**Kick-off: 650 W hot-swap power supply for rack servers**

Our server customers run two supplies side by side, so that a failed one can be changed while the machine works. We need that supply: a mains-to-12 V module, swapped from the hot aisle by one person without tools. Plan for 50,000 a year.

**Electrical**
- 650 W at 12 V, within 5 %, plus 12 V standby at 1.5 A. Two modules share the load; a dead one must not pull the other down.
- 100 to 240 V mains through a C13 cord. IEC 62368-1 and IEC 61000-3-2 apply.
- Full output through a 12 ms mains gap.

**The bay, which is fixed**
- Opening 51.2 mm wide and 40.8 mm high; stop 305 mm behind the module's front face.
- Behind the stop, a socket for a card edge 1.6 mm thick, 40 mm wide and 8.5 mm long, 4.8 mm above the module's underside at mid-thickness. A keyway beside it takes a 2 mm blade.
- Left wall: a window to hold the module by, 10 to 18 mm behind the front face and 25 to 35 mm above the underside.

**Handling**
- The grip bears 80 N. Unreleased, the module stays put under 60 N.
- One thumb releases it with 5 to 20 N.
- Grip and release stay within 35 mm of the front face, cord fixings within 90 mm.
- Customers use their own cords, with plug necks of 12 to 14 mm. A 30 N tug must not unplug them.
- Mass 1.0 kg at most.

**Air**
- It arrives from the server at up to 45 °C and leaves to the aisle, at most 20 K warmer.
- No opening in the front passes a 5 mm ball.

**Cost**
- Works cost 60 euros, of which 10 for housing, latch, grip and cord fixing.

We have our own machining, painting, circuit assembly and test floors. Regular suppliers cast, forge, stamp, mould, extrude, wind, plate, and make rubber, springs, cables and labels.

---

**What the bay leaves us**

The case is 50.5 × 40 × 305 mm, which leaves 0.7 mm of play across the bay and 0.8 mm in height. Screw and rivet heads must therefore sit flush.

Input at full load is about 650 + 18 + 65 = 733 W, taking 65 W as the loss. Carrying 65 W away at a 15 K rise needs 65 / (1.11 × 1005 × 15) = 3.9 l/s, counted at 45 °C.

The mechanical load cases are 80 N on the grip, 60 N on the latch and 30 N on the cord.

**Main choices**

| Question | Taken | Alternative | Why it loses |
|---|---|---|---|
| Fan | 40 mm frame, standing in windows of floor and cover | 38 mm frame between the sheets (38.4 mm clear) | A less common size with fewer suppliers, against the cost aim |
| Case split | Base with floor and left wall; cover with top and right wall | U-shaped tray with a flat lid | Two 3 mm ledges for the lid leave 44.5 mm, and the board is 44.5 mm wide |
| Sheet | 0.8 mm steel | 1.2 mm steel | Adds about 181 × 305 × 0.4 mm³, or 170 g, to an estimated 850 g: over 1 kg |
| Latch | Leaf spring with teeth | Cam lever | Adds a pivot and a moving grip, to multiply a pull that a hand can give |
| Cord | Clamp sliding on a strap | Wire bail over the plug | A bail fits one plug shape; the cords are the customers' |

**A case that opens on two sides**

The base keeps only a 7.5 mm lip on the right, with ears for screws. The loaded board comes down 9.5 mm to the right of its place, moves left under the base's ledge and is set down.

The cover goes on 1.1 mm to the right. Pushed home, its two tongues wedge under the ledge, and seven flush screws hold it; an eighth ties its rear grille to its own right wall. Threads are drawn collars, which give M3 a length of 1.8 mm in 0.8 mm sheet.

**Held by teeth, freed by a thumb**

A 0.5 × 11.6 mm leaf is riveted inside the left wall. A welded channel sends two teeth through the wall, 2.2 mm proud. With all the bay's play on that side, 1.5 mm still engages. The teeth have ramps behind and square edges in front.

The thumb pushes the tab 11 mm toward the handle, which stops it. The free leaf leans 1.5° into the wall, which adds 1.2 mm. As a cantilever of 45 mm, it needs 3 × 190,000 × 0.121 × 12.2 / 45³ = 9 N. Across its rivet holes, where 10 mm of width is left, it sees 9.2 × 45 / 0.42 = 990 MPa, so it has to be hard spring strip. The teeth should sink about 2.5 mm, a thin margin over 2.2.

Under 60 N, acting 2.5 mm from the leaf's middle, the leaf sees 60 × 2.5 / 0.33 = 450 MPa at the catch's slots, where 8 mm of width is left.

The leaf's swing takes 7 mm beside it in the panel's window, and a 5 mm ball would pass there. So the panel's left flange runs on as a floor and a wall behind the window. A lip at the wall's end, 14 mm behind the front, leaves 24.45 − 19.7 = 4.75 mm to the case's wall, as the leaf swings less there. Some of the outgoing air still leaves through this pocket's gaps, and it keeps all its vents.

The handle is a 6 mm rod. Even as a simple beam it sees 80 × 30 / 4 / 21.2 = 28 MPa. Of the 24 mm between its legs the latch guard leaves 18 mm clear, which is one finger's room.

**A cord we do not choose**

A toothed strap snaps into the panel and turns there. The clamp slides along it to the plug's neck, and its band ratchets shut round it. A tug then passes through clamp and strap into the case.

**The power path and its heat**

The harmonics standard calls for a boost stage. It holds a 470 µF capacitor at 390 V, and a resonant half bridge runs from that down to 300 V. At −20 % capacitance this stores ½ × 376 µF × (390² − 300²) = 11.7 J, or 16 ms at 733 W. A 330 µF part would give 11 ms and fail.

The output droops by 0.3 V at full load, so that two modules share. MOSFETs in series with the output block reverse current into a dead module. A separate small converter makes the standby output.

The fan draws air in at the card edge and blows it out round the inlet. The front has 23 hexagonal vents, 4.4 mm across flats. Clipped at the edges they total about 350 mm², so the air leaves at about 11 m/s. A film baffle shuts the gap between fan and right wall.

**Live metal beside earthed sheet**

The heat sink is at mains potential, and its top fin lies 2.3 mm under the cover. We want 2.5 mm of air or solid insulation, so film lines the cover, floor and left wall. A low right wall of the lower liner also forms a trough for the fan's and lamp's wires.

**Pieces, materials and processes**

| Pieces | Material | Process | What it asks |
|---|---|---|---|
| Base, cover, front panel, fan bracket, latch guard | Galvanised steel DX51D, 0.8 mm | Progressive die | One gauge, corner reliefs, drawn collars |
| Latch catch | Stainless 304, 0.8 mm | Progressive die | Plain channel |
| Latch spring | Stainless 301 spring strip, 0.5 mm | Progressive die | Leaf with a 1.5° set, rounded corners |
| Handle | Aluminium 6063-T6 | Rod bent soft, aged, drilled, tapped, anodised | 9 mm bend radius, straight ends |
| Heat sink | Aluminium 6063-T6 | Extruded, sawn, drilled, tapped, reamed | One section along the air |
| Thumb tab, guide key | PC-ABS V0 | Moulded, the tab over the spring | Draft |
| Retainer strap, cord clamp | PA6 V0 | Moulded | Teeth open to the mould's pull |
| Liners, baffle | PC V0 film, 0.4 mm | Steel-rule die; liners folded hot | Simple outlines |
| Main board, control card | FR4, four layers | Etched, laminated, soldered | Wide copper for 54 A |

At 50,000 a year dies beat laser cutting and hand bending, which are paid for on every piece. Precoated coil also saves a finishing step.

**Bought parts**

We buy the C14 inlet, fan, lamp, magnetics, semiconductors, capacitors, connectors, standoffs, rivets and screws.

**Putting it together**

1. Clinch the standoffs into the base. Screw guard and handle to the panel, and rivet the panel on.
2. Feed the finished latch in through the panel and rivet it. Fit inlet, lamp and earth screw.
3. Lower the fan in on its bracket, screw the bracket to the wall and stick on the baffle.
4. Slide in the lower liner, then fit the loaded board and the guide key.
5. Close the cover with its liner stuck in. Snap in the strap with its clamp.

**Check against the brief**

| Target | Verdict |
|---|---|
| 650 W at 12 V within 5 %, standby, sharing | To be tested, also beside a dead module; the droop uses 2.5 %. Firmware for both controllers is still to be written |
| Mains range, standards | To be tested; spacing falls to 1.9 mm at two chips' own pins. This stays open: either the standard's tables allow it at the voltage there, or chips with 2.5 mm between pins must replace them |
| 12 ms gap | 16 ms calculated; to be tested |
| Bay | Met: 50.5 × 40 × 305 mm; card edge 1.6 × 40 × 8.5 mm, its middle at 4 + 0.8 = 4.8 mm; key 2 mm; teeth inside the window, 10.6 to 17 mm back and 26.1 to 33.9 mm up |
| Grip, 80 N | Rod 28 MPa; the panel round its screws is to be tested |
| Latch, 60 N | Leaf 450 MPa calculated; its welds are to be tested |
| Release, 5 to 20 N | About 9 N calculated; force and sinking of the teeth to be tested |
| Reach | Met: handle 27.5 mm, thumb tab 19.5 mm, strap 70 mm. The parked clamp stands about 5 mm past the case's left side |
| Cord, 30 N, necks 12 to 14 mm | Missed: at its first tooth the band leaves 15 − 3.9 / π − 1.7 = 12.1 mm beside its stiff guide, so it holds necks of about 10 to 12 mm. The tug is to be tested; the clamp's small pawl is the weak point, and the strap must bow past the handle to reach the plug. Before release the band must get a bore of about 17.4 mm and a fifth tooth, to shut on 12 to 14 mm. Parked as now, so wide a clamp would hang 1 mm below the case and stand 7 mm past its left side. A parking place clear of the bay's floor, the latch's tab and the plug of a second module on the left is still to be worked out |
| 1.0 kg | 0.85 kg estimated; to be weighed |
| Air rise, 20 K | 15 K at 65 W of loss if the fan moves 3.9 l/s through the module; to be tested, above all at 100 V mains |
| 5 mm ball | Met: vents 4.4 mm; the pocket behind the latch's window leaves 4.75 mm at its end and 3 mm under the cover |
| Cost | Not costed: the 60 euros, and the 10 for housing, latch, grip and cord fixing, must be worked out piece by piece before release. One sheet gauge, dies, precoated coil and the common fan size serve it |

The model does not yet have the change due before release: its clamp still has the narrow band with too few teeth.

design.py (build123d, millimetres) builds the pieces and their assembly, and ends with product, the parts list, where each made piece names the folder of its shop programs. Its other words: bodies: what moves as one, the first standing still; joins: how the copies of a body hold; joints: a tree, each at 0 in the pose drawn; holds_by: the pair that keeps a setting, or hand, or load; lifted: off the floor for this move; stops: copies that meet at the end of a range; cables: drawn only; order: each copy with the way it comes from, and how far; show: about six seconds of the product at work; comes_out: pulls right out; bends: pressed aside as the other moves; part_of: the larger machine; in_place: wound, tied or threaded where it sits; limbs: a latch, tab or flap that bends as part of its piece; yearly: how many are made in a year; spec: the ratings, loads, sizes and flows of such a product; tools: tool points with their payload. Part 1 of 2:

FILE: design.py
"""650 W hot-swap server power supply. Its front face is y = 0; the card edge is at the far end."""
from math import cos, radians, sin

from build123d import *


# Case
W, H, L = 50.5, 40, 305
T, R = 0.8, 0.8  # sheet, inside bend radius
BEND = T + R
RELIEF = BEND + T / 2  # a cut beside a flange reaches so far from the corner
INNER = W / 2 - T  # inside of the side walls
WALL_MID = W / 2 - T / 2
TOP = H - T  # underside of the cover
PLAY, RIVET_PLAY = 0.2, 0.1
LEDGE_W, LEDGE_Y = 3, (8.5, 296)  # flange of the left wall, under the cover
LIP_H, EAR_W = 7.5, 8  # right lip of the base and the ears for screws
LEFT_SCREWS, PANEL_SCREW = [(-19, 19), (-19, 290)], (10.2, 6.4)
RIGHT_SCREWS = [(30 + 89 * i, 11) for i in range(4)]  # y, z
HOOKS_Y, HOOK_L, HOOK_ROOT, SLIT_W = (111, 211), 8, -19.4, 1  # tongues of the cover
HOOK_PATH = [(-20.1, 0), (-21.65, -1.55), (-23.25, -1.75)]  # x and drop of a tongue, which wedges under the ledge
COVER_SHIFT = 1.1  # the cover goes on so far to the right, and is then pushed home
KEY_NOTCH_Y, KEY_NOTCH_Z, REAR_SLOT_AT, REAR_SLOT = 295, (8.5, 19), (298, 4.2), (9, 1.8)
M3, M3_CORE, M3_CLEAR, COLLAR_H = 3, 2.5, 3.3, 1
HEAD_D, HEAD_HOLE, SINK_DEPTH = 5.6, 4.4, 0.6  # undercut countersunk head
FLAT_SCREW_L, EARTH_SCREW_L = 3, 6
HEX_AF, HEX_PITCH, HEX_ROW = 4.4, 5.3, 4.6
GRILLE_X, GRILLE_FOOT, GRILLE_TOP_ROW = (-22, INNER - RELIEF), 7, 34.2
GRILLE_SCREW, GRILLE_EAR = (298.5, 24), 12  # an ear of the grille, inside the right wall

# Front panel
VENT_X, VENT_Z = -15.9, 35.8  # the top left vent
VENT_ROWS = [(0, 1, 4, 5), (0, 1), (0, 1, 2, 3), (0, 1, 2), (0, 2, 3), (-1, 0, 1, 2), (0, 1, 3)]
VENT_RIGHT, VENT_TOP = 1.6, 36.6  # vents stop short of the inlet, the top bend and the latch's window
FLANGE_L, TOP_FLANGE_L, SIDE_FLANGE_TOP, FOOT_X = 10.5, 7.4, 21.5, 22.4
SIDE_RIVET, PANEL_RIVET_D = (4.8, 17), 3
FLOOR_RIVETS = [(-14, 5.5), (14, 5.5)]
WINDOW_X, WINDOW_TOP = -17, 36.2
POCKET_Y, POCKET_TIP = (BEND + SLIT_W, 14.8), -19.7  # round the latch's swing; its end is too narrow for a 5 mm ball
INLET_AT, INLET_CUT, INLET_FLANGE, INLET_DEEP, INLET_TAB = (12.8, 17), (20, 27.5), (24, 31, 3), 16, 8  # IEC 60320 C14
INLET_PINS = {"live": (-2, 7), "neutral": (-2, -7), "earth": (2, 0)}
TAB_SECTION, MAINS_WIRE, SLEEVE_L = (4.8, 0.8), 2.2, 11
LAMP_AT, LAMP_HOLE = (19.5, 34.8), 3.8
HANDLE_X, HANDLE_Z, HANDLE_D, HANDLE_OUT, HANDLE_R = -4.7, (5, 35), 6, 24.5, 9
HANDLE_TAP, HANDLE_DRILL = 7, 9
TONGUE_X, TONGUE_Z, TONGUE_OUT, TONGUE_EYE = (-10.2, -4.7), 26.6, 13, 6.6

# Latch
LATCH_Z, LATCH_H, LATCH_T, LATCH_R = 30, 11.6, 0.5, 2.4
LATCH_END, LATCH_ROOT, LATCH_TIP = 36.2, 25, -13.5
LATCH_FOOT_Y, LATCH_FOOT_H = 28.5, 14.2  # the leaf is wider round its rivets
LATCH_RIVETS, LATCH_RIVET_D = [(32, LATCH_Z + dz) for dz in (-2.8, 2.8)], 2
TOOTH_Z, TOOTH_Y, TOOTH_OUT, TOOTH_LAND = (-3.5, 3.5), (10.6, 17), 2.2, 1
TOOTH_SLOT_Y, TOOTH_SLOT = 13.5, (7.8, 1.8)  # longer in front of the teeth, whose tips swing forward as they sink
TAB_Y, TAB_H, TAB_X = (-8, -19.5), 14, (-1, 2.6)  # x from the strip's outer face
TAB_KEY_Y, TAB_KEY_D = -11, 2  # holes that key the tab to the strip
TAB_RIB_Y, TAB_RIB_X = -15.5, 5.7  # the rib that meets the handle after 11 mm and 9 N
LATCH_TRAVEL = 15
LATCH_SET = 1.5  # degrees by which the free spring leans into the wall

# Cord retainer
ANCHOR_AT, ANCHOR_HOLE, ANCHOR_T, ANCHOR_COLLAR, STRAP_TILT = (VENT_X + HEX_PITCH, VENT_Z - 4 * HEX_ROW), 4.6, 2.2, 6.5, 60
STRAP_L, STRAP_W, STRAP_T, STRAP_ROOT, STRAP_LEAN = 66, 5.5, 1.2, -5, 9  # it leans away from the handle
RATCHET_FIRST, RATCHET_PITCH, RATCHET_COUNT, RATCHET_W, RATCHET_DEPTH = 6.5, 2, 28, 3.6, 0.55  # along the strap
CLAMP_PARKED, CLAMP_W, CLAMP_WALL, RING_R, RING_OFF = 9, 11, 1, 7.5, 11
CHANNEL_W, CHANNEL_H = STRAP_W + 2 * PLAY, STRAP_T + PLAY
BRIDGE_L, PAWL_W, PAWL_NECK, PAWL_TAIL = 3, 3, 4, (2.6, 4.3)  # the slider's pawl: z of its neck, and its tail's heights over the strap's middle
BAND_T, BAND_TOOTH, GUIDE_T = 0.9, 0.7, 1.6
BAND_PAWL, BAND_TEETH, BAND_PITCH, BAND_LUG = 10, (-18, -32, -46, -60), 14, -75  # degrees round the band
CLAMP_RANGE = [CLAMP_W / 2 - CLAMP_PARKED, RATCHET_FIRST + (RATCHET_COUNT - 1) * RATCHET_PITCH - CLAMP_PARKED - CLAMP_W / 2]  # from the anchor to the last tooth

# Fan: 40 x 40 x 28, holes on a 32 square
FAN_X, FAN_Y, FAN_S, FAN_DEEP, FAN_PITCH, FAN_FLANGE = -2, 38.2, 40, 28, 32, 5.5
FAN_BORE, FAN_DUCT, FAN_HUB, FAN_CORNER = 38, 41.6, 21, 3.5
FAN_WINDOW, FAN_PLAY = (39.8, 18.4), 0.4  # widths over the flanges and over the duct, with room for the cover's shift
BRACKET_SCREWS = [(51.5, H / 2 + dz) for dz in (-12, 12)]
FAN_SCREWS = [(FAN_X - FAN_PITCH / 2, H / 2 + dz) for dz in (-FAN_PITCH / 2, FAN_PITCH / 2)]

# Boards, liners and key
BOARD_X, BOARD_Y, BOARD_Z, BOARD_T = (-23.5, 21), (70, L), 4, 1.6
BOARD_TOP = BOARD_Z + BOARD_T
EDGE_X, EDGE_OUT, EDGE_CHAMFER = (-19, BOARD_X[1]), 8.5, 1
KEY_SCREW, BOARD_SCREWS = (-18, 299), [(16.5, 74.5), (-12.5, 129), (-1.5, 226.5), (16.5, 292)]
STANDOFFS, STANDOFF_D = [KEY_SCREW, *BOARD_SCREWS], 4.2
EARTH_AT, LUG_T, TOOTHED_T = (-2, 28), 0.75, 0.4
FILM, LINER_X, LINER_Y, LINER_H = 0.4, (-INNER, 21.8), (68, 288), (37.4, 20)  # its left and right walls
TROUGH_END, TROUGH = 232, [(22.35 + i % 2 * 0.75, 2.2 + i * 0.7) for i in range(6)]  # x and z of the wires between liner and lip
BOARD_PAD = (14, 186)  # under the board, between its screws
KEY_Y, KEY_H, KEY_T, KEY_FOOT, KEY_LEAD, WASHER_T = (293, 319), 15, 2, 2.5, (3, 1.5), 0.5
CARD_X, CARD_Y, CARD_L, CARD_H, CARD_PIN_Z, HEADER_X = 15, 120.3, 35.5, 27, 4, 19
HEADER_Y = [(i - 8) * 2 for i in range(17) if i != 14]  # one pin is left out beside the high-side pair
SINK_X, SINK_Y, SINK_WEB, SINK_FIN, SINK_SCREW_Z = (-21.5, -12.5), (137, 217), 2.4, 1.2, 16
SINK_FOOT_X, SINK_FOOT, SINK_LIFT = SINK_X[1] - SINK_WEB - 3, 6, 4.2  # the foot stands back, 3 clear of the devices' pads
LEFT_FINS, RIGHT_FINS = (9.5, 21.4, 24.5, 27.6), {21.4: 6.5, 24.5: 9, 27.6: 12, 30.7: 18}  # heights; the right ones with their lengths
SINK_THREAD, PIN_DEPTH, PIN_KNURL = 6, 3.4, (2.1, 2.6)
BULK_D, BULK_L, LEAD_OUT = 25, 50, 0.8
LEADS = {  # soldered pieces: lead diameter, and the leads' places in the order of their numbers
    "Filter choke": (1, [(4, 7.5), (-4, 7.5), (4, -7.5), (-4, -7.5)]),
    "Boost choke": (1.2, [(-6, -4), (6, 4)]),
    "Bridge rectifier": (1.2, [(1.8, y * 5.08) for y in (-1.5, -0.5, 0.5, 1.5)]),
    "Power MOSFET": (0.9, [(2.6, -2.54), (6.4, 0), (2.6, 2.54)]),
    "Boost diode": (0.9, [(2.6, -2.54), (2.6, 2.54)]),
    "Sink sensor": (0.6, [(1.8, -1.27), (1.8, 1.27)]),
    "Bulk capacitor": (1.2, [(x, BULK_L / 2 + 3) for x in (-5, 5)]),
    "Main transformer": (1.2, [(-8.5, -13.5), (-14, -13.5)]),
    "Standby transformer": (0.7, [(-5.8, -7), (-1.3, -7), (3.2, -7), (5.8, -7), (-3.7, 7), (3.7, 7)]),
    "Card header": (0.6, [(0, y) for y in HEADER_Y]),
    "Lamp socket": (0.6, [(0, -1), (0, 1)]),
    "Solder pin": (2, [(0, 0)]),
}
STRAPS, STRAP_TAB = [(x, 13.5) for x in (-11.5, 0, 11.5)], (7, 1.2)  # the main transformer's copper secondary
PLACES = {
    "Filter choke": [(5.7, 92.5), (-15.5, 92.5)], "Boost choke": [(4, 119.5)], "Bulk capacitor": [(8.5, 168)],
    "Bridge rectifier": [(SINK_X[1], 148.5)], "Boost diode": [(SINK_X[1], 178.5)], "Sink sensor": [(SINK_X[1], 212.5)],
    "Power MOSFET": [(SINK_X[1], y) for y in (166.5, 190.5, 202.5)],
    "Main transformer": [(-3, 246.5)], "Standby transformer": [(13.6, 219)],
    "Card header": [(HEADER_X, CARD_Y)], "Lamp socket": [(17, 251.5)], "Solder pin": [(SINK_FOOT_X, y) for y in (141, 213)],
}
ON_SINK = {"Bridge rectifier": 3.5, "Power MOSFET": 2.6, "Boost diode": 2.6, "Sink sensor": 2.6}  # thickness under the screw
MAINS_PLUG, FAN_PLUG = (5.5, 75.8), (17, 242)
MAINS_PLUG_H, SMALL_PLUG_H, MAINS_LANE = 11, 6, (21.5, 24)  # x and z at which the mains wires pass the fan

UP = (Align.CENTER, Align.CENTER, Align.MIN)
DOWN = (Align.CENTER, Align.CENTER, Align.MAX)
CUT = Mode.SUBTRACT


# Seats: places on the faces of the case, with z pointing out of them
def on_top(x, y):
    return Location((x, y, H))


def on_floor(x, y):
    return Location((x, y, 0), (180, 0, 0))


def on_left(y, z):
    return Location((-W / 2, y, z), (0, -90, 0))


def on_right(y, z, x=W / 2):
    return Location((x, y, z), (0, 90, 0))


def on_front(x, z, y=0):
    return Location((x, y, z), (90, 0, 0))


def on_back(x, z, y):
    return Location((x, y, z), (-90, 0, 0))


def on_board(name):
    return [Location((x, y, BOARD_TOP)) for x, y in PLACES[name]]


WALL_SEATS = [on_top(*p) for p in LEFT_SCREWS] + [on_right(*p) for p in RIGHT_SCREWS]
COVER_SEATS = [on_top(*PANEL_SCREW), *WALL_SEATS, on_right(*GRILLE_SCREW)]
BRACKET_SEATS = [on_left(*p) for p in BRACKET_SCREWS]
PANEL_SEATS = [on_left(*SIDE_RIVET)] + [on_floor(*p) for p in FLOOR_RIVETS]
LATCH_SEATS = [on_left(*p) for p in LATCH_RIVETS]
DEVICES = [(y, thick) for name, thick in ON_SINK.items() for _, y in PLACES[name]]
LATCH_AT = Location((-INNER, 0, LATCH_Z))
STRAP_AT = Location((ANCHOR_AT[0], 0, ANCHOR_AT[1]), (0, STRAP_TILT, 0))
STRAP_RUN = Location((0, STRAP_ROOT, 0), (STRAP_LEAN, 0, 0))
SLIDER_AT = STRAP_AT * STRAP_RUN * on_front(0, 0, -CLAMP_PARKED)
FAN_AT = on_back(FAN_X, H / 2, FAN_Y)
CARD_AT = Location(Plane((CARD_X, CARD_Y, BOARD_TOP), (0, 1, 0), (1, 0, 0)))


# Features
def span(x, y, z, mode=Mode.ADD):
    """A block between pairs of limits."""
    with Locations((min(x), min(y), min(z))):
        Box(*(abs(b - a) for a, b in (x, y, z)), align=Align.MIN, mode=mode)


def folded(plane, corners, length, t=T, r=R):
    """Sheet whose middle runs through the corners, with its bends."""
    with BuildPart() as sheet:
        with BuildSketch(plane):
            with BuildLine():
                FilletPolyline(*corners, radius=r + t / 2)
            trace(line_width=t)
        extrude(amount=length)
    return sheet.part


def holes(seats, d, deep=2 * T):
    with Locations(*seats):
        Cylinder(d / 2, deep, align=DOWN, mode=CUT)


def countersinks(seats, head, hole):
    with Locations(*seats):
        Cone(hole / 2, head / 2, (head - hole) / 2, align=DOWN, mode=CUT)
    holes(seats, hole, T)


def collars(seats):
    """Drawn and tapped M3 for 3.6 pitches, in the sheet that lies under the seat's own."""
    with Locations(*[seat * Pos(Z=-T) for seat in seats]):
        Cylinder((M3 + T) / 2, T + COLLAR_H, align=DOWN)
    holes(seats, M3, 2 * T + COLLAR_H)


def fan_window(z):
    """The H that lets the 40 mm fan stand in a case 40 high."""
    with Locations((FAN_X, FAN_Y + FAN_DEEP / 2, z)):
        Box(FAN_WINDOW[1], FAN_DEEP, T, align=UP, mode=CUT)
        with GridLocations(0, FAN_DEEP - FAN_FLANGE, 1, 2):
            Box(FAN_WINDOW[0], FAN_FLANGE + 2 * FAN_PLAY, T, align=UP, mode=CUT)


def hexagons(places):
    with Locations(*places):
        RegularPolygon(HEX_AF / 2, 6, major_radius=False, rotation=30)


def leads(name, top=1):
    d, places = LEADS[name]
    with Locations(*[(x, y, top) for x, y in places]):
        Cylinder(d / 2, top + BOARD_T + LEAD_OUT, align=DOWN)


def polar(r, angle):
    return r * cos(radians(angle)), r * sin(radians(angle))


# Case
def make_base():
    ear_tip, ear_top = LEFT_SCREWS[0][0] + EAR_W / 2, RIGHT_SCREWS[0][1] + EAR_W / 2
    with BuildPart() as base:
        add(folded(Plane.XZ, [(WALL_MID - T, ear_top), (WALL_MID - T, T / 2), (-WALL_MID, T / 2), (-WALL_MID, TOP - T / 2), (ear_tip, TOP - T / 2)], -L))
        with BuildSketch(Plane.XY.offset(TOP)):  # the ledge, trimmed between its ears
            with Locations((LEDGE_W - W / 2, 0)):
                Rectangle(2 * EAR_W, L, align=Align.MIN)
            with Locations(*[(ear_tip - EAR_W, y) for _, y in LEFT_SCREWS]):
                RectangleRounded(2 * EAR_W, EAR_W, 2, mode=CUT)
        extrude(amount=-T, mode=CUT)
        for end, slit in ((0, (LEDGE_Y[0] - SLIT_W, LEDGE_Y[0])), (L, (LEDGE_Y[1] + SLIT_W, LEDGE_Y[1]))):
            span((-W / 2, 0), (end, slit[1]), (TOP - RELIEF, TOP), CUT)
            span((-W / 2, -INNER), (end, slit[0]), (TOP - RELIEF, TOP))  # beyond the ledge the wall runs straight up
        with BuildSketch(Plane.YZ.offset(INNER)):  # the lip, trimmed between its ears
            with Locations((0, LIP_H)):
                Rectangle(L, 2 * EAR_W, align=Align.MIN)
            with Locations(*[(y, ear_top - EAR_W) for y, _ in RIGHT_SCREWS]):
                RectangleRounded(EAR_W, 2 * EAR_W, 2, mode=CUT)
        extrude(amount=-T, mode=CUT)
        span((FOOT_X, W / 2), (0, BEND), (0, LIP_H), CUT)  # room for the panel's corner
        span((-W / 2, -INNER), (KEY_NOTCH_Y, L), KEY_NOTCH_Z, CUT)
        with BuildSketch(Plane.YZ.offset(-W / 2)):
            with Locations(REAR_SLOT_AT):
                RectangleRounded(*REAR_SLOT, 0.5)
            with Locations(*[(TOOTH_SLOT_Y, LATCH_Z + z) for z in TOOTH_Z]):
                RectangleRounded(*TOOTH_SLOT, 0.5)
        extrude(amount=T, mode=CUT)
        fan_window(0)
        collars(WALL_SEATS)
        countersinks([*BRACKET_SEATS, on_floor(*EARTH_AT)], HEAD_D, HEAD_HOLE)
        for seats, d in ((PANEL_SEATS, PANEL_RIVET_D), (LATCH_SEATS, LATCH_RIVET_D)):
            countersinks(seats, d + 2 * SINK_DEPTH, d + RIVET_PLAY)
        holes([on_floor(*p) for p in STANDOFFS], STANDOFF_D, T)
    return base.part


def make_cover():
    ear = INNER - T / 2 - PLAY / 2
    with BuildPart() as cover:
        add(folded(Plane.XZ.offset(-T), [(-W / 2, H - T / 2), (WALL_MID, H - T / 2), (WALL_MID, 0)], T - L))
        span((-W / 2, W / 2), (L - RELIEF, L), (H - RELIEF, H), CUT)
        add(folded(Plane.YZ.offset(GRILLE_X[0]), [(L - RELIEF, H - T / 2), (L - T / 2, H - T / 2), (L - T / 2, GRILLE_FOOT)], GRILLE_X[1] - GRILLE_X[0]))  # rear grille
        add(folded(Plane.XY.offset(GRILLE_SCREW[1] - GRILLE_EAR / 2), [(GRILLE_X[1], L - T / 2), (ear, L - T / 2), (ear, L - GRILLE_EAR)], GRILLE_EAR))
        with BuildSketch(Plane.XZ.offset(-L)):
            hexagons([(sum(GRILLE_X) / 2 + (i - 3.5 + j % 2 / 2) * HEX_PITCH, GRILLE_TOP_ROW - j * HEX_ROW) for j in range(6) for i in range(8 - j % 2)])
        extrude(amount=T, mode=CUT)
        for y in HOOKS_Y:
            span((-W / 2, HOOK_ROOT), (y - HOOK_L / 2 - SLIT_W, y + HOOK_L / 2 + SLIT_W), (TOP, H), CUT)
            add(folded(Plane.XZ.offset(HOOK_L / 2 - y), [(x, H - T / 2 + z) for x, z in [(HOOK_ROOT, 0), *HOOK_PATH]], -HOOK_L))
        fan_window(TOP)
        countersinks(COVER_SEATS, HEAD_D, HEAD_HOLE)
        collars([on_right(*GRILLE_SCREW, ear + 1.5 * T)])
    return cover.part

def make_front_panel():
    with BuildPart() as panel:
        add(folded(Plane.YZ.offset(-INNER), [(FLANGE_L, TOP - T / 2), (T / 2, TOP - T / 2), (T / 2, 1.5 * T), (FLANGE_L, 1.5 * T)], 2 * INNER))
        with BuildSketch(Plane.XY.offset(TOP)):  # the top flange, trimmed beside its ear
            with Locations((0, TOP_FLANGE_L)):
                Rectangle(W, FLANGE_L, align=(Align.CENTER, Align.MIN))
            with Locations((PANEL_SCREW[0], FLANGE_L - EAR_W)):
                RectangleRounded(EAR_W + 2, 2 * EAR_W, 2, mode=CUT)
        extrude(amount=-T, mode=CUT)
        span((INNER - T, INNER), (0, FLANGE_L), (TOP - RELIEF, TOP), CUT)  # corner reliefs
        span((FOOT_X, INNER), (0, FLANGE_L), (0, T + RELIEF), CUT)
        span((-INNER, RELIEF - INNER), (0, FLANGE_L), (0, SIDE_FLANGE_TOP), CUT)
        add(folded(Plane.XY.offset(T + RELIEF), [(RELIEF - INNER, T / 2), (T / 2 - INNER, T / 2), (T / 2 - INNER, FLANGE_L)], SIDE_FLANGE_TOP - T - RELIEF))
        (near, far), wall, shelf = POCKET_Y, WINDOW_X + T / 2, SIDE_FLANGE_TOP - T / 2  # the side flange runs on as the latch's pocket
        span((-INNER, T - INNER), (BEND, FLANGE_L), (SIDE_FLANGE_TOP - RELIEF, SIDE_FLANGE_TOP), CUT)
        add(folded(Plane.XZ.offset(-near), [(T / 2 - INNER, SIDE_FLANGE_TOP - RELIEF), (T / 2 - INNER, shelf), (wall, shelf), (wall, WINDOW_TOP)], near + RELIEF - far))
        add(folded(Plane.XY.offset(SIDE_FLANGE_TOP - T + RELIEF), [(wall, far - RELIEF), (wall, far - T / 2), (POCKET_TIP, far - T / 2)], WINDOW_TOP - SIDE_FLANGE_TOP + T - RELIEF))
        span((-INNER, WINDOW_X), (0, T), (SIDE_FLANGE_TOP, WINDOW_TOP), CUT)  # the latch's window
        with BuildSketch(Plane.XZ):
            hexagons([(VENT_X + (i + j % 2 / 2) * HEX_PITCH, VENT_Z - j * HEX_ROW) for j, row in enumerate(VENT_ROWS) for i in row])
            with Locations((0, VENT_TOP)):
                Rectangle(W, H, align=(Align.CENTER, Align.MIN), mode=CUT)
            with Locations((VENT_RIGHT, 0)):
                Rectangle(W, INLET_AT[1] + INLET_CUT[1] / 2, align=Align.MIN, mode=CUT)
            with Locations((WINDOW_X + T, SIDE_FLANGE_TOP)):
                Rectangle(W, H, align=(Align.MAX, Align.MIN), mode=CUT)
            with Locations((TONGUE_X[0], TONGUE_Z - T / 2 - PLAY / 2)):
                Rectangle(TONGUE_X[1] - TONGUE_X[0], BEND + PLAY / 2, align=Align.MIN)
            with Locations(INLET_AT):
                RectangleRounded(*INLET_CUT, 2)
        extrude(amount=-T, mode=CUT)
        holes([on_front(HANDLE_X, z) for z in HANDLE_Z], M3_CLEAR, T)
        holes([on_front(*LAMP_AT)], LAMP_HOLE, T)
        holes([on_front(*ANCHOR_AT)], ANCHOR_HOLE, T)
        holes(PANEL_SEATS, PANEL_RIVET_D + RIVET_PLAY)
        collars([on_top(*PANEL_SCREW)])
    return panel.part


def make_fan_bracket():
    tip, foot, head = FAN_SCREWS[0][0] + EAR_W / 2, T + PLAY, TOP - PLAY
    with BuildPart() as bracket:
        add(folded(Plane.XY.offset(foot), [(T / 2 - INNER, BRACKET_SCREWS[0][0] + EAR_W / 2), (T / 2 - INNER, FAN_Y - T / 2), (tip, FAN_Y - T / 2)], head - foot))
        for z in ((foot, RELIEF), (TOP - RELIEF - T, head)):  # clear of the base's bends and ledge
            span((-INNER, LEDGE_W - W / 2 + PLAY), (0, L), z, CUT)
        with Locations(FAN_AT):
            Cylinder(FAN_BORE / 2, 2 * T, mode=CUT)
        collars(BRACKET_SEATS + [on_back(*p, FAN_Y + T) for p in FAN_SCREWS])
    return bracket.part


def make_handle():
    low, high = HANDLE_Z
    with BuildPart() as handle:
        with BuildLine(Plane.YZ):
            FilletPolyline((0, low), (-HANDLE_OUT, low), (-HANDLE_OUT, high), (0, high), radius=HANDLE_R)
        with BuildSketch(Plane(on_front(0, low))):
            Circle(HANDLE_D / 2)
        sweep()
        for d, deep in ((M3, HANDLE_TAP), (M3_CORE, HANDLE_DRILL)):
            holes([on_back(0, z, 0) for z in HANDLE_Z], d, deep)
    return handle.part

# Latch
def make_latch_spring():
    """A leaf along the wall, with two slots for the teeth of its catch."""
    with BuildPart() as spring:
        with BuildSketch(Plane.YZ) as leaf:
            Polygon((LATCH_TIP, 0), (LATCH_END, 0), (LATCH_END, LATCH_FOOT_H / 2), (LATCH_FOOT_Y, LATCH_FOOT_H / 2), (LATCH_ROOT + 1, LATCH_H / 2), (LATCH_TIP, LATCH_H / 2), align=None)
            mirror(about=Plane.XZ)
            fillet(leaf.vertices(), 1)
            with Locations((sum(TOOTH_Y) / 2, 0)), GridLocations(0, TOOTH_Z[1] - TOOTH_Z[0] - R, 1, 2):
                RectangleRounded(TOOTH_Y[1] - TOOTH_Y[0] + 2 * PLAY, T + R + PLAY, 0.4, mode=CUT)
            with Locations(*[(y, z - LATCH_Z) for y, z in LATCH_RIVETS]):
                Circle((LATCH_RIVET_D + RIVET_PLAY) / 2, mode=CUT)
            with Locations(*[(TAB_KEY_Y, z - LATCH_Z) for _, z in LATCH_RIVETS]):
                Circle(TAB_KEY_D / 2, mode=CUT)
        extrude(amount=LATCH_T)
    return spring.part


def make_latch_catch():
    """A channel behind the leaf. Its flanges stand out through leaf and wall as teeth, whose square ends catch in the bay's wall."""
    (front, rear), (low, high), tip, web = TOOTH_Y, TOOTH_Z, -T - TOOTH_OUT, LATCH_T + T / 2
    with BuildPart() as catch:
        add(folded(Plane.XZ.offset(-front), [(tip, low), (web, low), (web, high), (tip, high)], front - rear))
        with BuildSketch():
            Polygon((tip, front + TOOTH_LAND), (RIVET_PLAY - T, rear), (tip, rear), align=None)
        extrude(amount=LATCH_H, both=True, mode=CUT)
    return catch.part


def make_thumb_tab():
    """Moulded over the end of the latch spring."""
    (root, nose), (outer, inner) = TAB_Y, TAB_X
    with BuildPart() as tab:
        with BuildSketch(Plane.YZ.offset(LATCH_T)):
            with Locations(((root + nose) / 2, 0)):
                RectangleRounded(root - nose, TAB_H, 1)
        face = tab.pending_faces[0]
        extrude(amount=inner - LATCH_T, taper=2)
        extrude(face, amount=outer - LATCH_T, taper=2)
        with BuildSketch():  # the hollow for the thumb
            with BuildLine():
                SagittaArc((outer, LATCH_TIP), (LATCH_T, nose), 0.3)
                Polyline((LATCH_T, nose), (outer, nose), (outer, LATCH_TIP))
            make_face()
        extrude(amount=TAB_H, both=True, mode=CUT)
        with BuildSketch(Plane.YZ.offset(inner)):
            with Locations((TAB_RIB_Y, HANDLE_Z[1] - LATCH_Z)):
                SlotOverall(6, 2.4)
        extrude(amount=TAB_RIB_X - inner, taper=2)
        add(make_latch_spring(), mode=CUT)
    return tab.part


def make_latch_guard():
    """A tongue that stands out through the panel, over the retainer's strap; the handle's upper screw holds it there."""
    right, top = HANDLE_X + TONGUE_EYE / 2, TOP - BEND
    with BuildPart() as guard:
        add(folded(Plane.YZ.offset(TONGUE_X[0]), [(-TONGUE_OUT, TONGUE_Z), (1.5 * T, TONGUE_Z), (1.5 * T, top)], right - TONGUE_X[0]))
        span((TONGUE_X[1], right), (-TONGUE_OUT, BEND), (0, TONGUE_Z + RELIEF), CUT)
        span((TONGUE_X[0], right - TONGUE_EYE), (0, BEND), (TONGUE_Z + 2 * RELIEF, top), CUT)
        fillet(guard.edges().filter_by(Axis.Z).group_by(Axis.Y)[0], 1)
        holes([on_front(HANDLE_X, HANDLE_Z[1])], M3_CLEAR)
    return guard.part


def make_guide_key():
    """Leads the card edge into its socket, and keeps the supply out of a wrong bay."""
    x, (root, nose), (lead, rise) = KEY_T / 2 - INNER, KEY_Y, KEY_LEAD
    with BuildPart() as key:
        with BuildSketch():
            Polygon((x - KEY_T / 2, root), (x + KEY_T / 2, root), (x + KEY_T / 2, nose - lead), (x, nose), (x - KEY_T / 2, nose), align=None)
        extrude(amount=KEY_H, taper=0.6)
        with BuildSketch(Plane.YZ):
            Polygon((nose - lead, 0), (nose, 0), (nose, rise), align=None)
            Polygon((nose - lead, KEY_H), (nose, KEY_H - rise), (nose, KEY_H), align=None)
        extrude(amount=-W, mode=CUT)
        with BuildSketch():
            with Locations((x, KEY_SCREW[1])):
                Rectangle(KEY_SCREW[0] - x + EAR_W / 2, EAR_W, align=(Align.MIN, Align.CENTER))
        extrude(amount=KEY_FOOT, taper=1)
        holes([Location((*KEY_SCREW, KEY_FOOT))], M3_CLEAR, KEY_FOOT)
    return key.part


# Cord retainer
def make_retainer_strap():
    """Straight, as it is moulded and used."""
    collar, seat, stem, wing, barb, fork = ANCHOR_COLLAR / 2, 2, 0.7, 0.8, 3.1, 9  # half widths of the arrow head, and where its wings part
    run, root = Plane(STRAP_RUN), STRAP_T / 2 - RATCHET_DEPTH
    with BuildPart() as strap:
        with BuildSketch(run):
            with Locations((0, -STRAP_L)):
                RectangleRounded(STRAP_W, STRAP_L + 2, 2, align=(Align.CENTER, Align.MIN))
        extrude(amount=STRAP_T / 2, both=True)
        with BuildSketch(Plane(run.origin, -run.y_dir, -run.x_dir)):  # teeth between two rails; steep flanks face the panel
            with Locations(*[(RATCHET_FIRST + i * RATCHET_PITCH + 0.05, 0) for i in range(RATCHET_COUNT)]):
                Polygon((0, STRAP_T / 2), (-1.3, STRAP_T / 2), (-0.3, root), (0, root), align=None)
        extrude(amount=RATCHET_W / 2, both=True, mode=CUT)
        with BuildSketch():  # the wings spring out behind the panel and prop themselves on it
            Polygon((0, STRAP_ROOT), (STRAP_W / 2, STRAP_ROOT), (collar, -1.2), (collar, 0), (seat, 0), (stem, T + PLAY), (stem, fork), (1, fork),
                    (barb - wing, T + PLAY), (barb, T + PLAY), (1 + wing, fork), (stem, fork + 2), (0, fork + 2), align=None)
            mirror(about=Plane.YZ)
        extrude(amount=ANCHOR_T / 2, both=True)
    return strap.part


def make_cord_clamp():
    """A ratchet band for the plug's neck, under a slider for the strap, which runs along z."""
    side, roof, end = CHANNEL_W / 2 + CLAMP_WALL, CHANNEL_H / 2, CLAMP_W / 2
    band, crest, guide, tip = RING_R + BAND_T, RING_R + BAND_T + BAND_TOOTH, RING_R - PLAY / 2, BAND_PAWL - 11
    with BuildPart() as clamp:
        with BuildSketch():
            with BuildLine():
                CenterArc((0, 0), RING_R + BAND_T / 2, 100, 264 + BAND_TEETH[0])
            trace(line_width=BAND_T)
            for n, a in enumerate(BAND_TEETH):  # undercut; the first runs out into the band's tapered tip
                ramp = [polar(band - 0.2, a + BAND_PITCH + 2)] if n else [polar(RING_R + 0.5, tip), polar(RING_R + 0.1, tip), polar(RING_R, a + 4)]
                Polygon(polar(band - 0.2, a + 2.5), polar(crest, a), polar(crest, a + 1), *ramp, align=None)
            Polygon(*[polar(band + out, BAND_LUG + a) for out, a in ((-0.2, -7), (1.6, -2), (1.6, 2), (-0.2, 3))], align=None)  # a lug for the finger
            with BuildLine():  # the stiff guide that backs the band opposite its pawl, and funnels it in
                back = CenterArc((0, 0), guide, 86, BAND_PAWL - 86)
                funnel = Polyline(back @ 1, polar(guide - 0.8, tip), polar(guide - 1.3, tip - 9), polar(guide - 1.9, tip - 8))
                bore = ThreePointArc(funnel @ 1, polar(guide - GUIDE_T, 50), polar(guide - GUIDE_T, 95))
                Polyline(bore @ 1, polar(RING_R + 0.2, 118), (-CHANNEL_W / 2, RING_OFF - roof), (0.6, RING_OFF - roof), back @ 0)
            make_face()
            with Locations(Rot(Z=BAND_PAWL) * Pos(band)):  # the band's pawl: its hook, ramp, press tab and spring, in line with the band's pull
                Polygon((0, 0), (0, -0.25), (1.5, -3.8), (2.1, -3.7), (2.5, -0.6), (6.8, 2), (6.6, 2.5), (2.7, 1.9), (2.1, 3), (0.2, 9.5), (0, 10.6),
                        (-2.8, 11.9), (-3.4, 9.6), (-0.6, 9.5), (1.3, 3), (1.3, 0.4), (0.85, -0.35), align=None)
            with Locations((0, RING_OFF)):  # the slider, and a rest for the thumb
                Rectangle(2 * side, CHANNEL_H + 2 * CLAMP_WALL)
                Rectangle(CHANNEL_W, CHANNEL_H, mode=CUT)
                Polygon((-side, 1), (-9.4, -5.4), (-8.6, -6.1), (-side, -0.6), align=None)
        extrude(amount=end, taper=0.6)
        mirror(about=Plane.XY)
        holes([Location((-1.3, RING_R + 1, end))], 1.5, CLAMP_W)  # cores out the guide's root
        span((-CHANNEL_W / 2, CHANNEL_W / 2), (RING_OFF, RING_OFF + CHANNEL_W), (BRIDGE_L - end, end), CUT)  # the roof ends in a fixed bridge
        with BuildSketch(Plane((0, RING_OFF, 0), (0, 1, 0), (1, 0, 0))):  # the strap's pawl; its tail, pressed toward the bridge, lifts it
            (low, high), tooth, top = PAWL_TAIL, STRAP_T / 2 - RATCHET_DEPTH + 0.05, roof + CLAMP_WALL
            Polygon((roof + 0.02, BRIDGE_L - end), (roof - 0.04, end - 1.25), (tooth, end - 0.2), (tooth, end), (low + 0.9, end), (high + 1.2, -end),
                    (high, -end), (low, PAWL_NECK), (top + 0.04, PAWL_NECK), (top - 0.02, BRIDGE_L - end), align=None)
        extrude(amount=PAWL_W / 2, both=True)
    return clamp.part


# Boards, heat sink, baffle and liners
def make_main_board():
    (left, right), (front, rear) = BOARD_X, BOARD_Y
    with BuildPart() as board:
        with BuildSketch() as outline:
            Polygon((left, front), (right, front), (right, rear + EDGE_OUT), (EDGE_X[0], rear + EDGE_OUT), (EDGE_X[0], rear), (left, rear), align=None)
            chamfer(outline.vertices().group_by(Axis.Y)[-1], EDGE_CHAMFER)
            fillet(outline.vertices(), 0.6)
            with Locations(KEY_SCREW, *BOARD_SCREWS):
                Circle(1.6, mode=CUT)
            for name, (d, places) in LEADS.items():
                with Locations(*PLACES[name]), Locations(*places):
                    Circle(d / 2 + PLAY / 2, mode=CUT)
            with Locations(*PLACES["Main transformer"]), Locations(*STRAPS):
                SlotOverall(STRAP_TAB[0] + PLAY, STRAP_TAB[1] + PLAY, mode=CUT)
        extrude(amount=BOARD_T)
    return board.part


def make_control_card():
    with BuildPart() as card:
        with BuildSketch():
            RectangleRounded(CARD_L, CARD_H, 1, align=(Align.CENTER, Align.MIN))
            with Locations(*[(y, CARD_PIN_Z) for y in HEADER_Y]):
                Circle(LEADS["Card header"][0] / 2 + PLAY / 2, mode=CUT)
        extrude(amount=BOARD_T)
    return card.part


def make_heat_sink():
    """At mains potential, inside the liners. The devices lie on thermal paste, which is not drawn"""
    left, face = SINK_X
    with BuildPart() as sink:
        with BuildSketch(Plane.XZ.offset(-SINK_Y[0])) as section:
            with Locations((face, SINK_LIFT)):
                Rectangle(SINK_WEB, max(RIGHT_FINS) + SINK_FIN / 2 - SINK_LIFT, align=(Align.MAX, Align.MIN))
            with Locations((SINK_FOOT_X, SINK_FOOT / 2)):
                Rectangle(SINK_FOOT, SINK_FOOT)  # foot for the solder pins
            with Locations((face, SINK_SCREW_Z)):
                Rectangle(SINK_THREAD, 2 * M3, align=(Align.MAX, Align.CENTER))  # rib for the screws
            with Locations(*[(face, z) for z in LEFT_FINS]):
                Rectangle(face - left, SINK_FIN, align=(Align.MAX, Align.CENTER))
            for z, length in RIGHT_FINS.items():  # over the devices, in the air that passes the capacitor
                with Locations((face, z)):
                    Rectangle(length, SINK_FIN, align=(Align.MIN, Align.CENTER))
            fillet(section.vertices(), 0.45)
        extrude(amount=SINK_Y[0] - SINK_Y[1])
        holes([on_right(y, SINK_SCREW_Z, face) for y, _ in DEVICES], M3, SINK_THREAD)
        holes([on_floor(*p) for p in PLACES["Solder pin"]], LEADS["Solder pin"][0], PIN_DEPTH)
    return sink.part


def make_fan_baffle():
    """Stuck on the fan's outlet face, so that no air comes back through the gap beside it."""
    left, right, notch = FAN_X + FAN_S / 4, INNER - PLAY, MAINS_LANE[0] - MAINS_WIRE / 2 - PLAY
    with BuildPart() as baffle:
        with BuildSketch(Plane.XZ):
            Polygon((left, BEND), (LINER_X[1] - PLAY, BEND), (LINER_X[1] - PLAY, LIP_H + PLAY), (right, LIP_H + PLAY), (right, H - BEND),
                    (left, H - BEND), align=None)  # the lamp's wires pass at the foot
            with Locations((FAN_X, H / 2)):
                Circle(FAN_BORE / 2, mode=CUT)
            with Locations((notch, MAINS_LANE[1])):
                Rectangle(W, 2 * (MAINS_WIRE + PLAY), align=(Align.MIN, Align.CENTER), mode=CUT)
        extrude(amount=FILM)
    return baffle.part


def make_lower_liner():
    """Its low right wall and the base's lip form a trough, in which the fan's and the lamp's wires pass the mains side."""
    left, right, floor = LINER_X[0] + FILM / 2, LINER_X[1] - FILM / 2, T + FILM / 2
    with BuildPart() as liner:
        add(folded(Plane.XZ.offset(-LINER_Y[0]), [(left, LINER_H[0]), (left, floor), (right, floor), (right, LINER_H[1])], LINER_Y[0] - LINER_Y[1], FILM, R))
        span((LINER_X[1] - BEND, INNER), (TROUGH_END, L), (0, H), CUT)
        holes([Location((x, y, T + FILM)) for x, y in BOARD_SCREWS if y < LINER_Y[1]], STANDOFF_D + 2 * PLAY, FILM)
    return liner.part


def make_upper_liner():
    """Lines the cover from its tongues to the ears of the base."""
    top, right, foot = TOP - FILM / 2, INNER - FILM / 2, RIGHT_SCREWS[0][1] + EAR_W / 2 + 0.5
    return folded(Plane.XZ.offset(-LINER_Y[0]), [(HOOK_ROOT, top), (right, top), (right, foot)], LINER_Y[0] + EAR_W - LEFT_SCREWS[1][1], FILM, R)

# Bought pieces
def make_inlet():
    """IEC 60320 C14, upright: recess 24.25 x 16.3, pins 2 x 4 and 14 apart, earth 4 off and 3 longer."""
    floor, (wide, high, proud) = -13.5, INLET_FLANGE
    with BuildPart() as inlet:
        with BuildSketch():
            RectangleRounded(wide, high, 2)
        extrude(amount=proud)
        with BuildSketch():
            RectangleRounded(INLET_CUT[0] - 2 * PLAY, INLET_CUT[1] - 2 * PLAY, 2.3)
        extrude(amount=-INLET_DEEP)
        with BuildSketch(Plane.XY.offset(proud)) as recess:
            Rectangle(16.3, 24.25)
            chamfer(recess.vertices().group_by(Axis.X)[-1], 4.6)
        extrude(amount=floor - proud, mode=CUT)
        for name, (x, y) in INLET_PINS.items():
            with Locations((x, y, floor)):
                Box(4, 2, 15 if name == "earth" else 12, align=UP)
            with Locations((x, y, -INLET_DEEP)):
                Box(*TAB_SECTION, INLET_TAB, align=DOWN)
        with BuildSketch(Plane.YZ):  # snaps behind the panel
            edge = INLET_CUT[1] / 2
            Polygon((edge - 0.5, -T - 0.1), (edge + 1, -T - 0.1), (edge - 0.5, -T - 7), align=None)
            mirror(about=Plane.YZ)
        extrude(amount=4, both=True)
    return inlet.part


def make_tab_sleeve():
    """Shrunk over a tab of the inlet and the wire that is soldered to it."""
    with BuildPart() as sleeve:
        with BuildSketch():
            SlotOverall(TAB_SECTION[0] + 1.2, MAINS_WIRE + 1)
        extrude(amount=SLEEVE_L)
        Box(*TAB_SECTION, INLET_TAB, align=UP, mode=CUT)
        with Locations((0, 0, INLET_TAB)):
            Cylinder(MAINS_WIRE / 2, SLEEVE_L, align=UP, mode=CUT)
    return sleeve.part


def make_fan_frame():
    """Air leaves at z = 0."""
    with BuildPart() as frame:
        with BuildSketch(Plane.XY, Plane.XY.offset(FAN_DEEP - FAN_FLANGE)):
            RectangleRounded(FAN_S, FAN_S, FAN_CORNER)
        extrude(amount=FAN_FLANGE)
        with BuildSketch():
            Circle(FAN_DUCT / 2)
            with GridLocations(FAN_PITCH, FAN_PITCH, 2, 2):
                Circle(2.8)
            Rectangle(FAN_S, FAN_S, mode=Mode.INTERSECT)
        extrude(amount=FAN_DEEP)
        Cylinder(FAN_BORE / 2, FAN_DEEP, align=UP, mode=CUT)
        with GridLocations(FAN_PITCH, FAN_PITCH, 2, 2):
            Cylinder(1.75, FAN_DEEP, align=UP, mode=CUT)
        Cylinder(FAN_HUB / 2, 6, align=UP)
        with PolarLocations((FAN_HUB + FAN_BORE) / 4, 7):
            Box((FAN_BORE - FAN_HUB) / 2 + 1, 1, 6, align=UP)
    return frame.part


def make_fan_rotor():
    with BuildPart() as rotor:
        with Locations((0, 0, 6.4)):
            Cylinder(FAN_HUB / 2, FAN_DEEP - 7, align=UP)
        with Locations((0, 0, 17)), PolarLocations(FAN_HUB / 2 + 3, 5):
            Box(13, 1, 20, rotation=(35, 0, 0))
        Cylinder(FAN_BORE / 2 - 0.5, FAN_DEEP, align=UP, mode=Mode.INTERSECT)
    return rotor.part


def make_lamp_holder():
    with BuildPart() as holder:
        with BuildSketch(Plane.XZ):
            r = LAMP_HOLE / 2
            Polygon((1.5, -4), (r - 0.2, -4), (r + 0.3, -T - 0.05), (r - 0.05, -T - 0.05), (r - 0.05, 0), (2.3, 0), (2.3, 1), (1.9, 1.6), (1.5, 1.6), align=None)
        revolve(axis=Axis.Z)
    return holder.part


def make_lamp():
    with BuildPart() as lamp:
        with Locations((0, 0, 2)):
            Cylinder(1.5, 6, align=DOWN)
        fillet(lamp.edges().sort_by(Axis.Z)[-1], 1.2)
        with Locations((0, 0, -4)), GridLocations(2.54, 0, 2, 1):
            Box(0.5, 0.5, 4, align=DOWN)
    return lamp.part


def cross_recess(z):
    with Locations((0, 0, z)):
        for turn in (0, 90):
            Box(2.6, 0.7, 1.2, rotation=(0, 0, turn), align=DOWN, mode=CUT)


def make_flat_screw(length):
    with BuildPart() as screw:
        Cone(HEAD_D / 2 - SINK_DEPTH, HEAD_D / 2, SINK_DEPTH, align=DOWN)
        Cylinder(M3 / 2, length, align=DOWN)
        cross_recess(0)
    return screw.part


def make_pan_screw(length):
    with BuildPart() as screw:
        Cylinder(2.8, 2.4, align=UP)
        fillet(screw.edges().sort_by(Axis.Z)[-1], 1.2)
        Cylinder(M3 / 2, length, align=DOWN)
        cross_recess(2.4)
    return screw.part


def make_rivet(d, wall, grip):
    """Tubular, with a countersunk head, as set."""
    with BuildPart() as rivet:
        Cone(d / 2, d / 2 + SINK_DEPTH, SINK_DEPTH, align=DOWN)
        Cylinder(d / 2, grip, align=DOWN)
        with Locations((0, 0, -grip)):
            Cylinder(d / 2 + SINK_DEPTH, 0.4, align=DOWN)
        Cylinder(d / 2 - wall, 2 * grip, align=DOWN, mode=CUT)
    return rivet.part


def make_ring(outer, bore, high):
    with BuildPart() as ring:
        Cylinder(outer / 2, high, align=UP)
        Cylinder(bore / 2, high, align=UP, mode=CUT)
    return ring.part


def make_nut():
    with BuildPart() as nut:
        with BuildSketch():
            RegularPolygon(5.5 / 2, 6, major_radius=False, rotation=30)
            Circle(M3 / 2, mode=CUT)
        extrude(amount=2.4)
    return nut.part


def make_board_pad():
    with BuildPart() as pad:
        Cone(3.35, 4, 3, align=DOWN)
    return pad.part


def make_earth_lug():
    with BuildPart() as lug:
        add(make_ring(5.7, 3.2, LUG_T))
        span((2, 5), (-1.4, 1.4), (0, LUG_T))
        with Locations(on_right(0, 1.65, 4.2)):
            add(make_ring(3.3, 1.8, 4.8))
    return lug.part


def make_ring_choke(name, d, wide):
    """A wound ring that stands on a base."""
    places = LEADS[name][1]
    with BuildPart() as choke:
        with Locations((0, 0, d / 2 + 0.4)), Locations(Plane.YZ):
            Cylinder(d / 2, wide)
            Cylinder(d / 7, wide, mode=CUT)
        fillet(choke.edges().filter_by(GeomType.CIRCLE), d / 7)
        Box(2 * abs(places[0][0]) + 3, 2 * abs(places[0][1]) + 3, 1.6, align=UP)
        leads(name)
    return choke.part


def make_ferrite(name, wide, deep, high):
    """A core round a taped winding, on its bobbin's base."""
    with BuildPart() as core:
        Box(wide, deep, 2, align=UP)
        Box(wide, deep * 0.69, high, align=UP)
        with Locations((0, 0, high * 0.2)):
            Cylinder(min(wide, deep) * 0.46, high * 0.65, align=UP)
        leads(name)
        if name == "Main transformer":
            with BuildSketch():
                with Locations(*STRAPS):
                    SlotOverall(*STRAP_TAB)
            extrude(amount=-BOARD_T - LEAD_OUT)
    return core.part


def make_bulk_capacitor():
    name = "Bulk capacitor"
    with BuildPart() as can:
        with Locations(on_back(0, BULK_D / 2 + PLAY, 0)):
            Cylinder(BULK_D / 2, BULK_L)
        fillet(can.edges().filter_by(GeomType.CIRCLE), 1.5)
        leads(name, BULK_D / 2)
        for x, y in LEADS[name][1]:
            span((x - 0.8, x + 0.8), (BULK_L / 2, y + 0.8), (BULK_D / 2, BULK_D / 2 + 1))
    return can.part

def make_silicone_bed():
    with BuildPart() as bed:
        Box(12, 24, 2, align=UP)
        add(make_bulk_capacitor(), mode=CUT)
    return bed.part


def make_device(name, wide, foot, thick):
    """A fully insulated package; its back lies on x = 0."""
    tab = ON_SINK[name]
    with BuildPart() as device:
        span((0, tab), (-wide / 2, wide / 2), (foot, SINK_SCREW_Z + 3.5))
        span((0, thick), (-wide / 2, wide / 2), (foot, SINK_SCREW_Z - 3.5))
        holes([on_right(0, SINK_SCREW_Z, tab)], M3_CLEAR, tab)
        leads(name, foot + 0.5)
        for x, y in LEADS[name][1]:
            if x > thick:  # the drain's lead is cranked forward, for creepage
                span((thick - 1, x + 0.5), (y - 0.5, y + 0.5), (foot + 0.2, foot + 0.8))
    return device.part


def make_card_header():
    with BuildPart() as header:
        Box(2, HEADER_Y[-1] - HEADER_Y[0] + 2, 2, align=UP)
        leads("Card header", CARD_PIN_Z + 0.5)
        with Locations(*[on_right(y, CARD_PIN_Z, 0) for y in HEADER_Y]):
            Cylinder(LEADS["Card header"][0] / 2 - 0.03, HEADER_X - CARD_X + 1, align=DOWN)
    return header.part


def make_lamp_socket():
    with BuildPart() as socket:
        Box(4.5, 5.9, SMALL_PLUG_H, align=UP)
        leads("Lamp socket")
    return socket.part


def make_solder_pin():
    with BuildPart() as pin:
        leads("Solder pin")
        Cylinder(PIN_KNURL[0] / 2, PIN_KNURL[1], align=UP)
    return pin.part


if __name__ == "__main__":
    flat_screw, short_screw, long_screw = make_flat_screw(FLAT_SCREW_L), make_pan_screw(5), make_pan_screw(8)
    fan_screw, handle_screw = make_pan_screw(32), make_pan_screw(6)
    standoff, toothed_washer = make_ring(STANDOFF_D, M3, BOARD_Z), make_ring(6, 3.2, TOOTHED_T)
    solder_pin, sleeve = make_solder_pin(), make_tab_sleeve()
    latch_rivet, panel_rivet = make_rivet(LATCH_RIVET_D, 0.3, T + LATCH_T), make_rivet(PANEL_RIVET_D, 0.5, 2 * T)
    filter_choke, mosfet = make_ring_choke("Filter choke", 22, 12), make_device("Power MOSFET", 10.2, 3.5, 4.6)
    assembly = Compound(children=[
        Location() * make_base(),  # Base-1
        Location() * make_cover(),  # Cover-1
        Location() * make_front_panel(),  # Front panel-1
        Location() * make_fan_bracket(),  # Fan bracket-1
        Location((HANDLE_X, 0, 0)) * make_handle(),  # Handle-1
        LATCH_AT * make_latch_spring(),  # Latch spring-1
        LATCH_AT * make_latch_catch(),  # Latch catch-1
        LATCH_AT * make_thumb_tab(),  # Thumb tab-1
        Location() * make_latch_guard(),  # Latch guard-1
        Location((0, 0, BOARD_TOP)) * make_guide_key(),  # Guide key-1
        STRAP_AT * make_retainer_strap(),  # Retainer strap-1
        SLIDER_AT * Pos(Y=-RING_OFF) * make_cord_clamp(),  # Cord clamp-1
        Location((0, 0, BOARD_Z)) * make_main_board(),  # Main board-1
        CARD_AT * make_control_card(),  # Control card-1
        Location((0, 0, BOARD_TOP)) * make_heat_sink(),  # Heat sink-1
        Location((0, FAN_Y, 0)) * make_fan_baffle(),  # Fan baffle-1
        Location() * make_lower_liner(),  # Lower liner-1
        Location() * make_upper_liner(),  # Upper liner-1
        on_front(*INLET_AT) * make_inlet(),  # Mains inlet-1
        *[on_back(INLET_AT[0] + x, INLET_AT[1] + z, INLET_DEEP) * sleeve for x, z in (INLET_PINS["live"], INLET_PINS["neutral"])],  # Tab sleeve
        FAN_AT * make_fan_frame(),  # Fan frame-1
        FAN_AT * make_fan_rotor(),  # Fan rotor-1
        on_front(*LAMP_AT) * make_lamp_holder(),  # Lamp holder-1
        on_front(*LAMP_AT) * make_lamp(),  # Status LED-1
        *[place * filter_choke for place in on_board("Filter choke")],  # Filter choke
        *[place * mosfet for place in on_board("Power MOSFET")],  # Power MOSFET
        *[place * solder_pin for place in on_board("Solder pin")],  # Solder pin
        on_board("Boost choke")[0] * make_ring_choke("Boost choke", 30, 17),  # Boost choke-1
        on_board("Bridge rectifier")[0] * make_device("Bridge rectifier", 22, 1.5, 3.5),  # Bridge rectifier-1
        on_board("Boost diode")[0] * make_device("Boost diode", 10.2, 3.5, 4.6),  # Boost diode-1
        on_board("Sink sensor")[0] * make_device("Sink sensor", 7, 6, 3),  # Sink sensor-1
        on_board("Bulk capacitor")[0] * make_bulk_capacitor(),  # Bulk capacitor-1
        on_board("Bulk capacitor")[0] * make_silicone_bed(),  # Silicone bed-1
        on_board("Main transformer")[0] * make_ferrite("Main transformer", 32, 32, 27),  # Main transformer-1
        on_board("Standby transformer")[0] * make_ferrite("Standby transformer", 14.4, 17, 18),  # Standby transformer-1
        on_board("Card header")[0] * make_card_header(),  # Card header-1
        on_board("Lamp socket")[0] * make_lamp_socket(),  # Lamp socket-1
        Location((*BOARD_PAD, BOARD_Z)) * make_board_pad(),  # Board pad-1
        on_floor(*EARTH_AT) * make_flat_screw(EARTH_SCREW_L),  # Earth screw-1
        *[Location((*EARTH_AT, T + z)) * toothed_washer for z in (0, TOOTHED_T + LUG_T)],  # Toothed washer
        Location((*EARTH_AT, T + TOOTHED_T)) * make_earth_lug(),  # Earth lug-1
        Location((*EARTH_AT, T + 2 * TOOTHED_T + LUG_T)) * make_nut(),  # Earth nut-1
        Location((*KEY_SCREW, BOARD_TOP + KEY_FOOT)) * make_ring(7, 3.2, WASHER_T),  # Key washer-1
        *[Location(p) * standoff for p in STANDOFFS],  # Standoff
        *[seat * latch_rivet for seat in LATCH_SEATS],  # Latch rivet
        *[seat * panel_rivet for seat in PANEL_SEATS],  # Panel rivet
        *[seat * flat_screw for seat in COVER_SEATS],  # Cover screw
        *[seat * flat_screw for seat in BRACKET_SEATS],  # Bracket screw
        *[Location((*p, BOARD_TOP)) * short_screw for p in BOARD_SCREWS],  # Board screw
        Location((*KEY_SCREW, BOARD_TOP + KEY_FOOT + WASHER_T)) * long_screw,  # Key screw-1
        *[on_back(HANDLE_X, z, y) * handle_screw for z, y in zip(HANDLE_Z, (T, 2 * T))],  # Handle screw
        *[on_back(*p, FAN_Y + FAN_DEEP) * fan_screw for p in FAN_SCREWS],  # Fan screw
        *[on_right(y, BOARD_TOP + SINK_SCREW_Z, SINK_X[1] + thick) * long_screw for y, thick in DEVICES],  # Device screw
    ])


def made(name, material, finish, **more):
    return {name: {"folder": name.lower().replace(" ", "_"), "material": material, "finish": finish, **more}}


def bought(name, what, material, finish, grams, **more):
    return {name: {"bought": what, "material": material, "finish": finish, "grams": grams, **more}}


def copies(name, count):
    return [f"{name}-{i + 1}" for i in range(count)]


def wire(d, colour, *points):
    return {"d": d, "finish": f"{colour} plastic", "through": [["case", point, way] for point, way in points]}


def long_wire(colour, lane, plug, pin, *start):
    """Runs along the trough, then up and over into its plug."""
    (x, z), y, top = TROUGH[lane], plug[1] + 2 * pin, BOARD_TOP + SMALL_PLUG_H
    return wire(1, colour, *start, ([x, FAN_Y + FAN_DEEP / 2, z], Y), ([x, TROUGH_END, z], Y), ([x, y, top], Z), ([plug[0], y, top], BACK_Z))


def flat_screws(name, length, extra=""):
    return bought(name, f"undercut countersunk screw M3 x {length}, cross recess{extra}", "steel", "chrome", 0.05 * (length + 1),
                  threads=[{"male": True, "d": M3, "pitch": 0.5, "from": [0, 0, -SINK_DEPTH], "to": [0, 0, -length]}])


def inlet_tab(name, out=INLET_TAB):
    return [INLET_AT[0] + INLET_PINS[name][0], INLET_DEEP + out, INLET_AT[1] + INLET_PINS[name][1]]


def mains_wire(name, colour, side):
    """Runs from its sleeve through the baffle and along the fan to the board's plug."""
    x, z = MAINS_LANE[0], MAINS_LANE[1] - side * MAINS_WIRE / 2
    return wire(MAINS_WIRE, colour, (inlet_tab(name), Y), (inlet_tab(name, SLEEVE_L), Y), ([x, FAN_Y, z], Y), ([x, LINER_Y[0], z], Y),
                ([MAINS_PLUG[0] + side * 3.96, MAINS_PLUG[1], BOARD_TOP + MAINS_PLUG_H], BACK_Z))


STEEL, ZINC, BLACK = "galvanised steel DX51D", "zinc steel", "black plastic"
FAN = "axial fan 40 x 40 x 28 12 V 10 W 28 CFM 600 Pa, four wires, two ball bearings"
LAMP = "green LED 3 mm 2 V 10 mA in a snap-in holder"
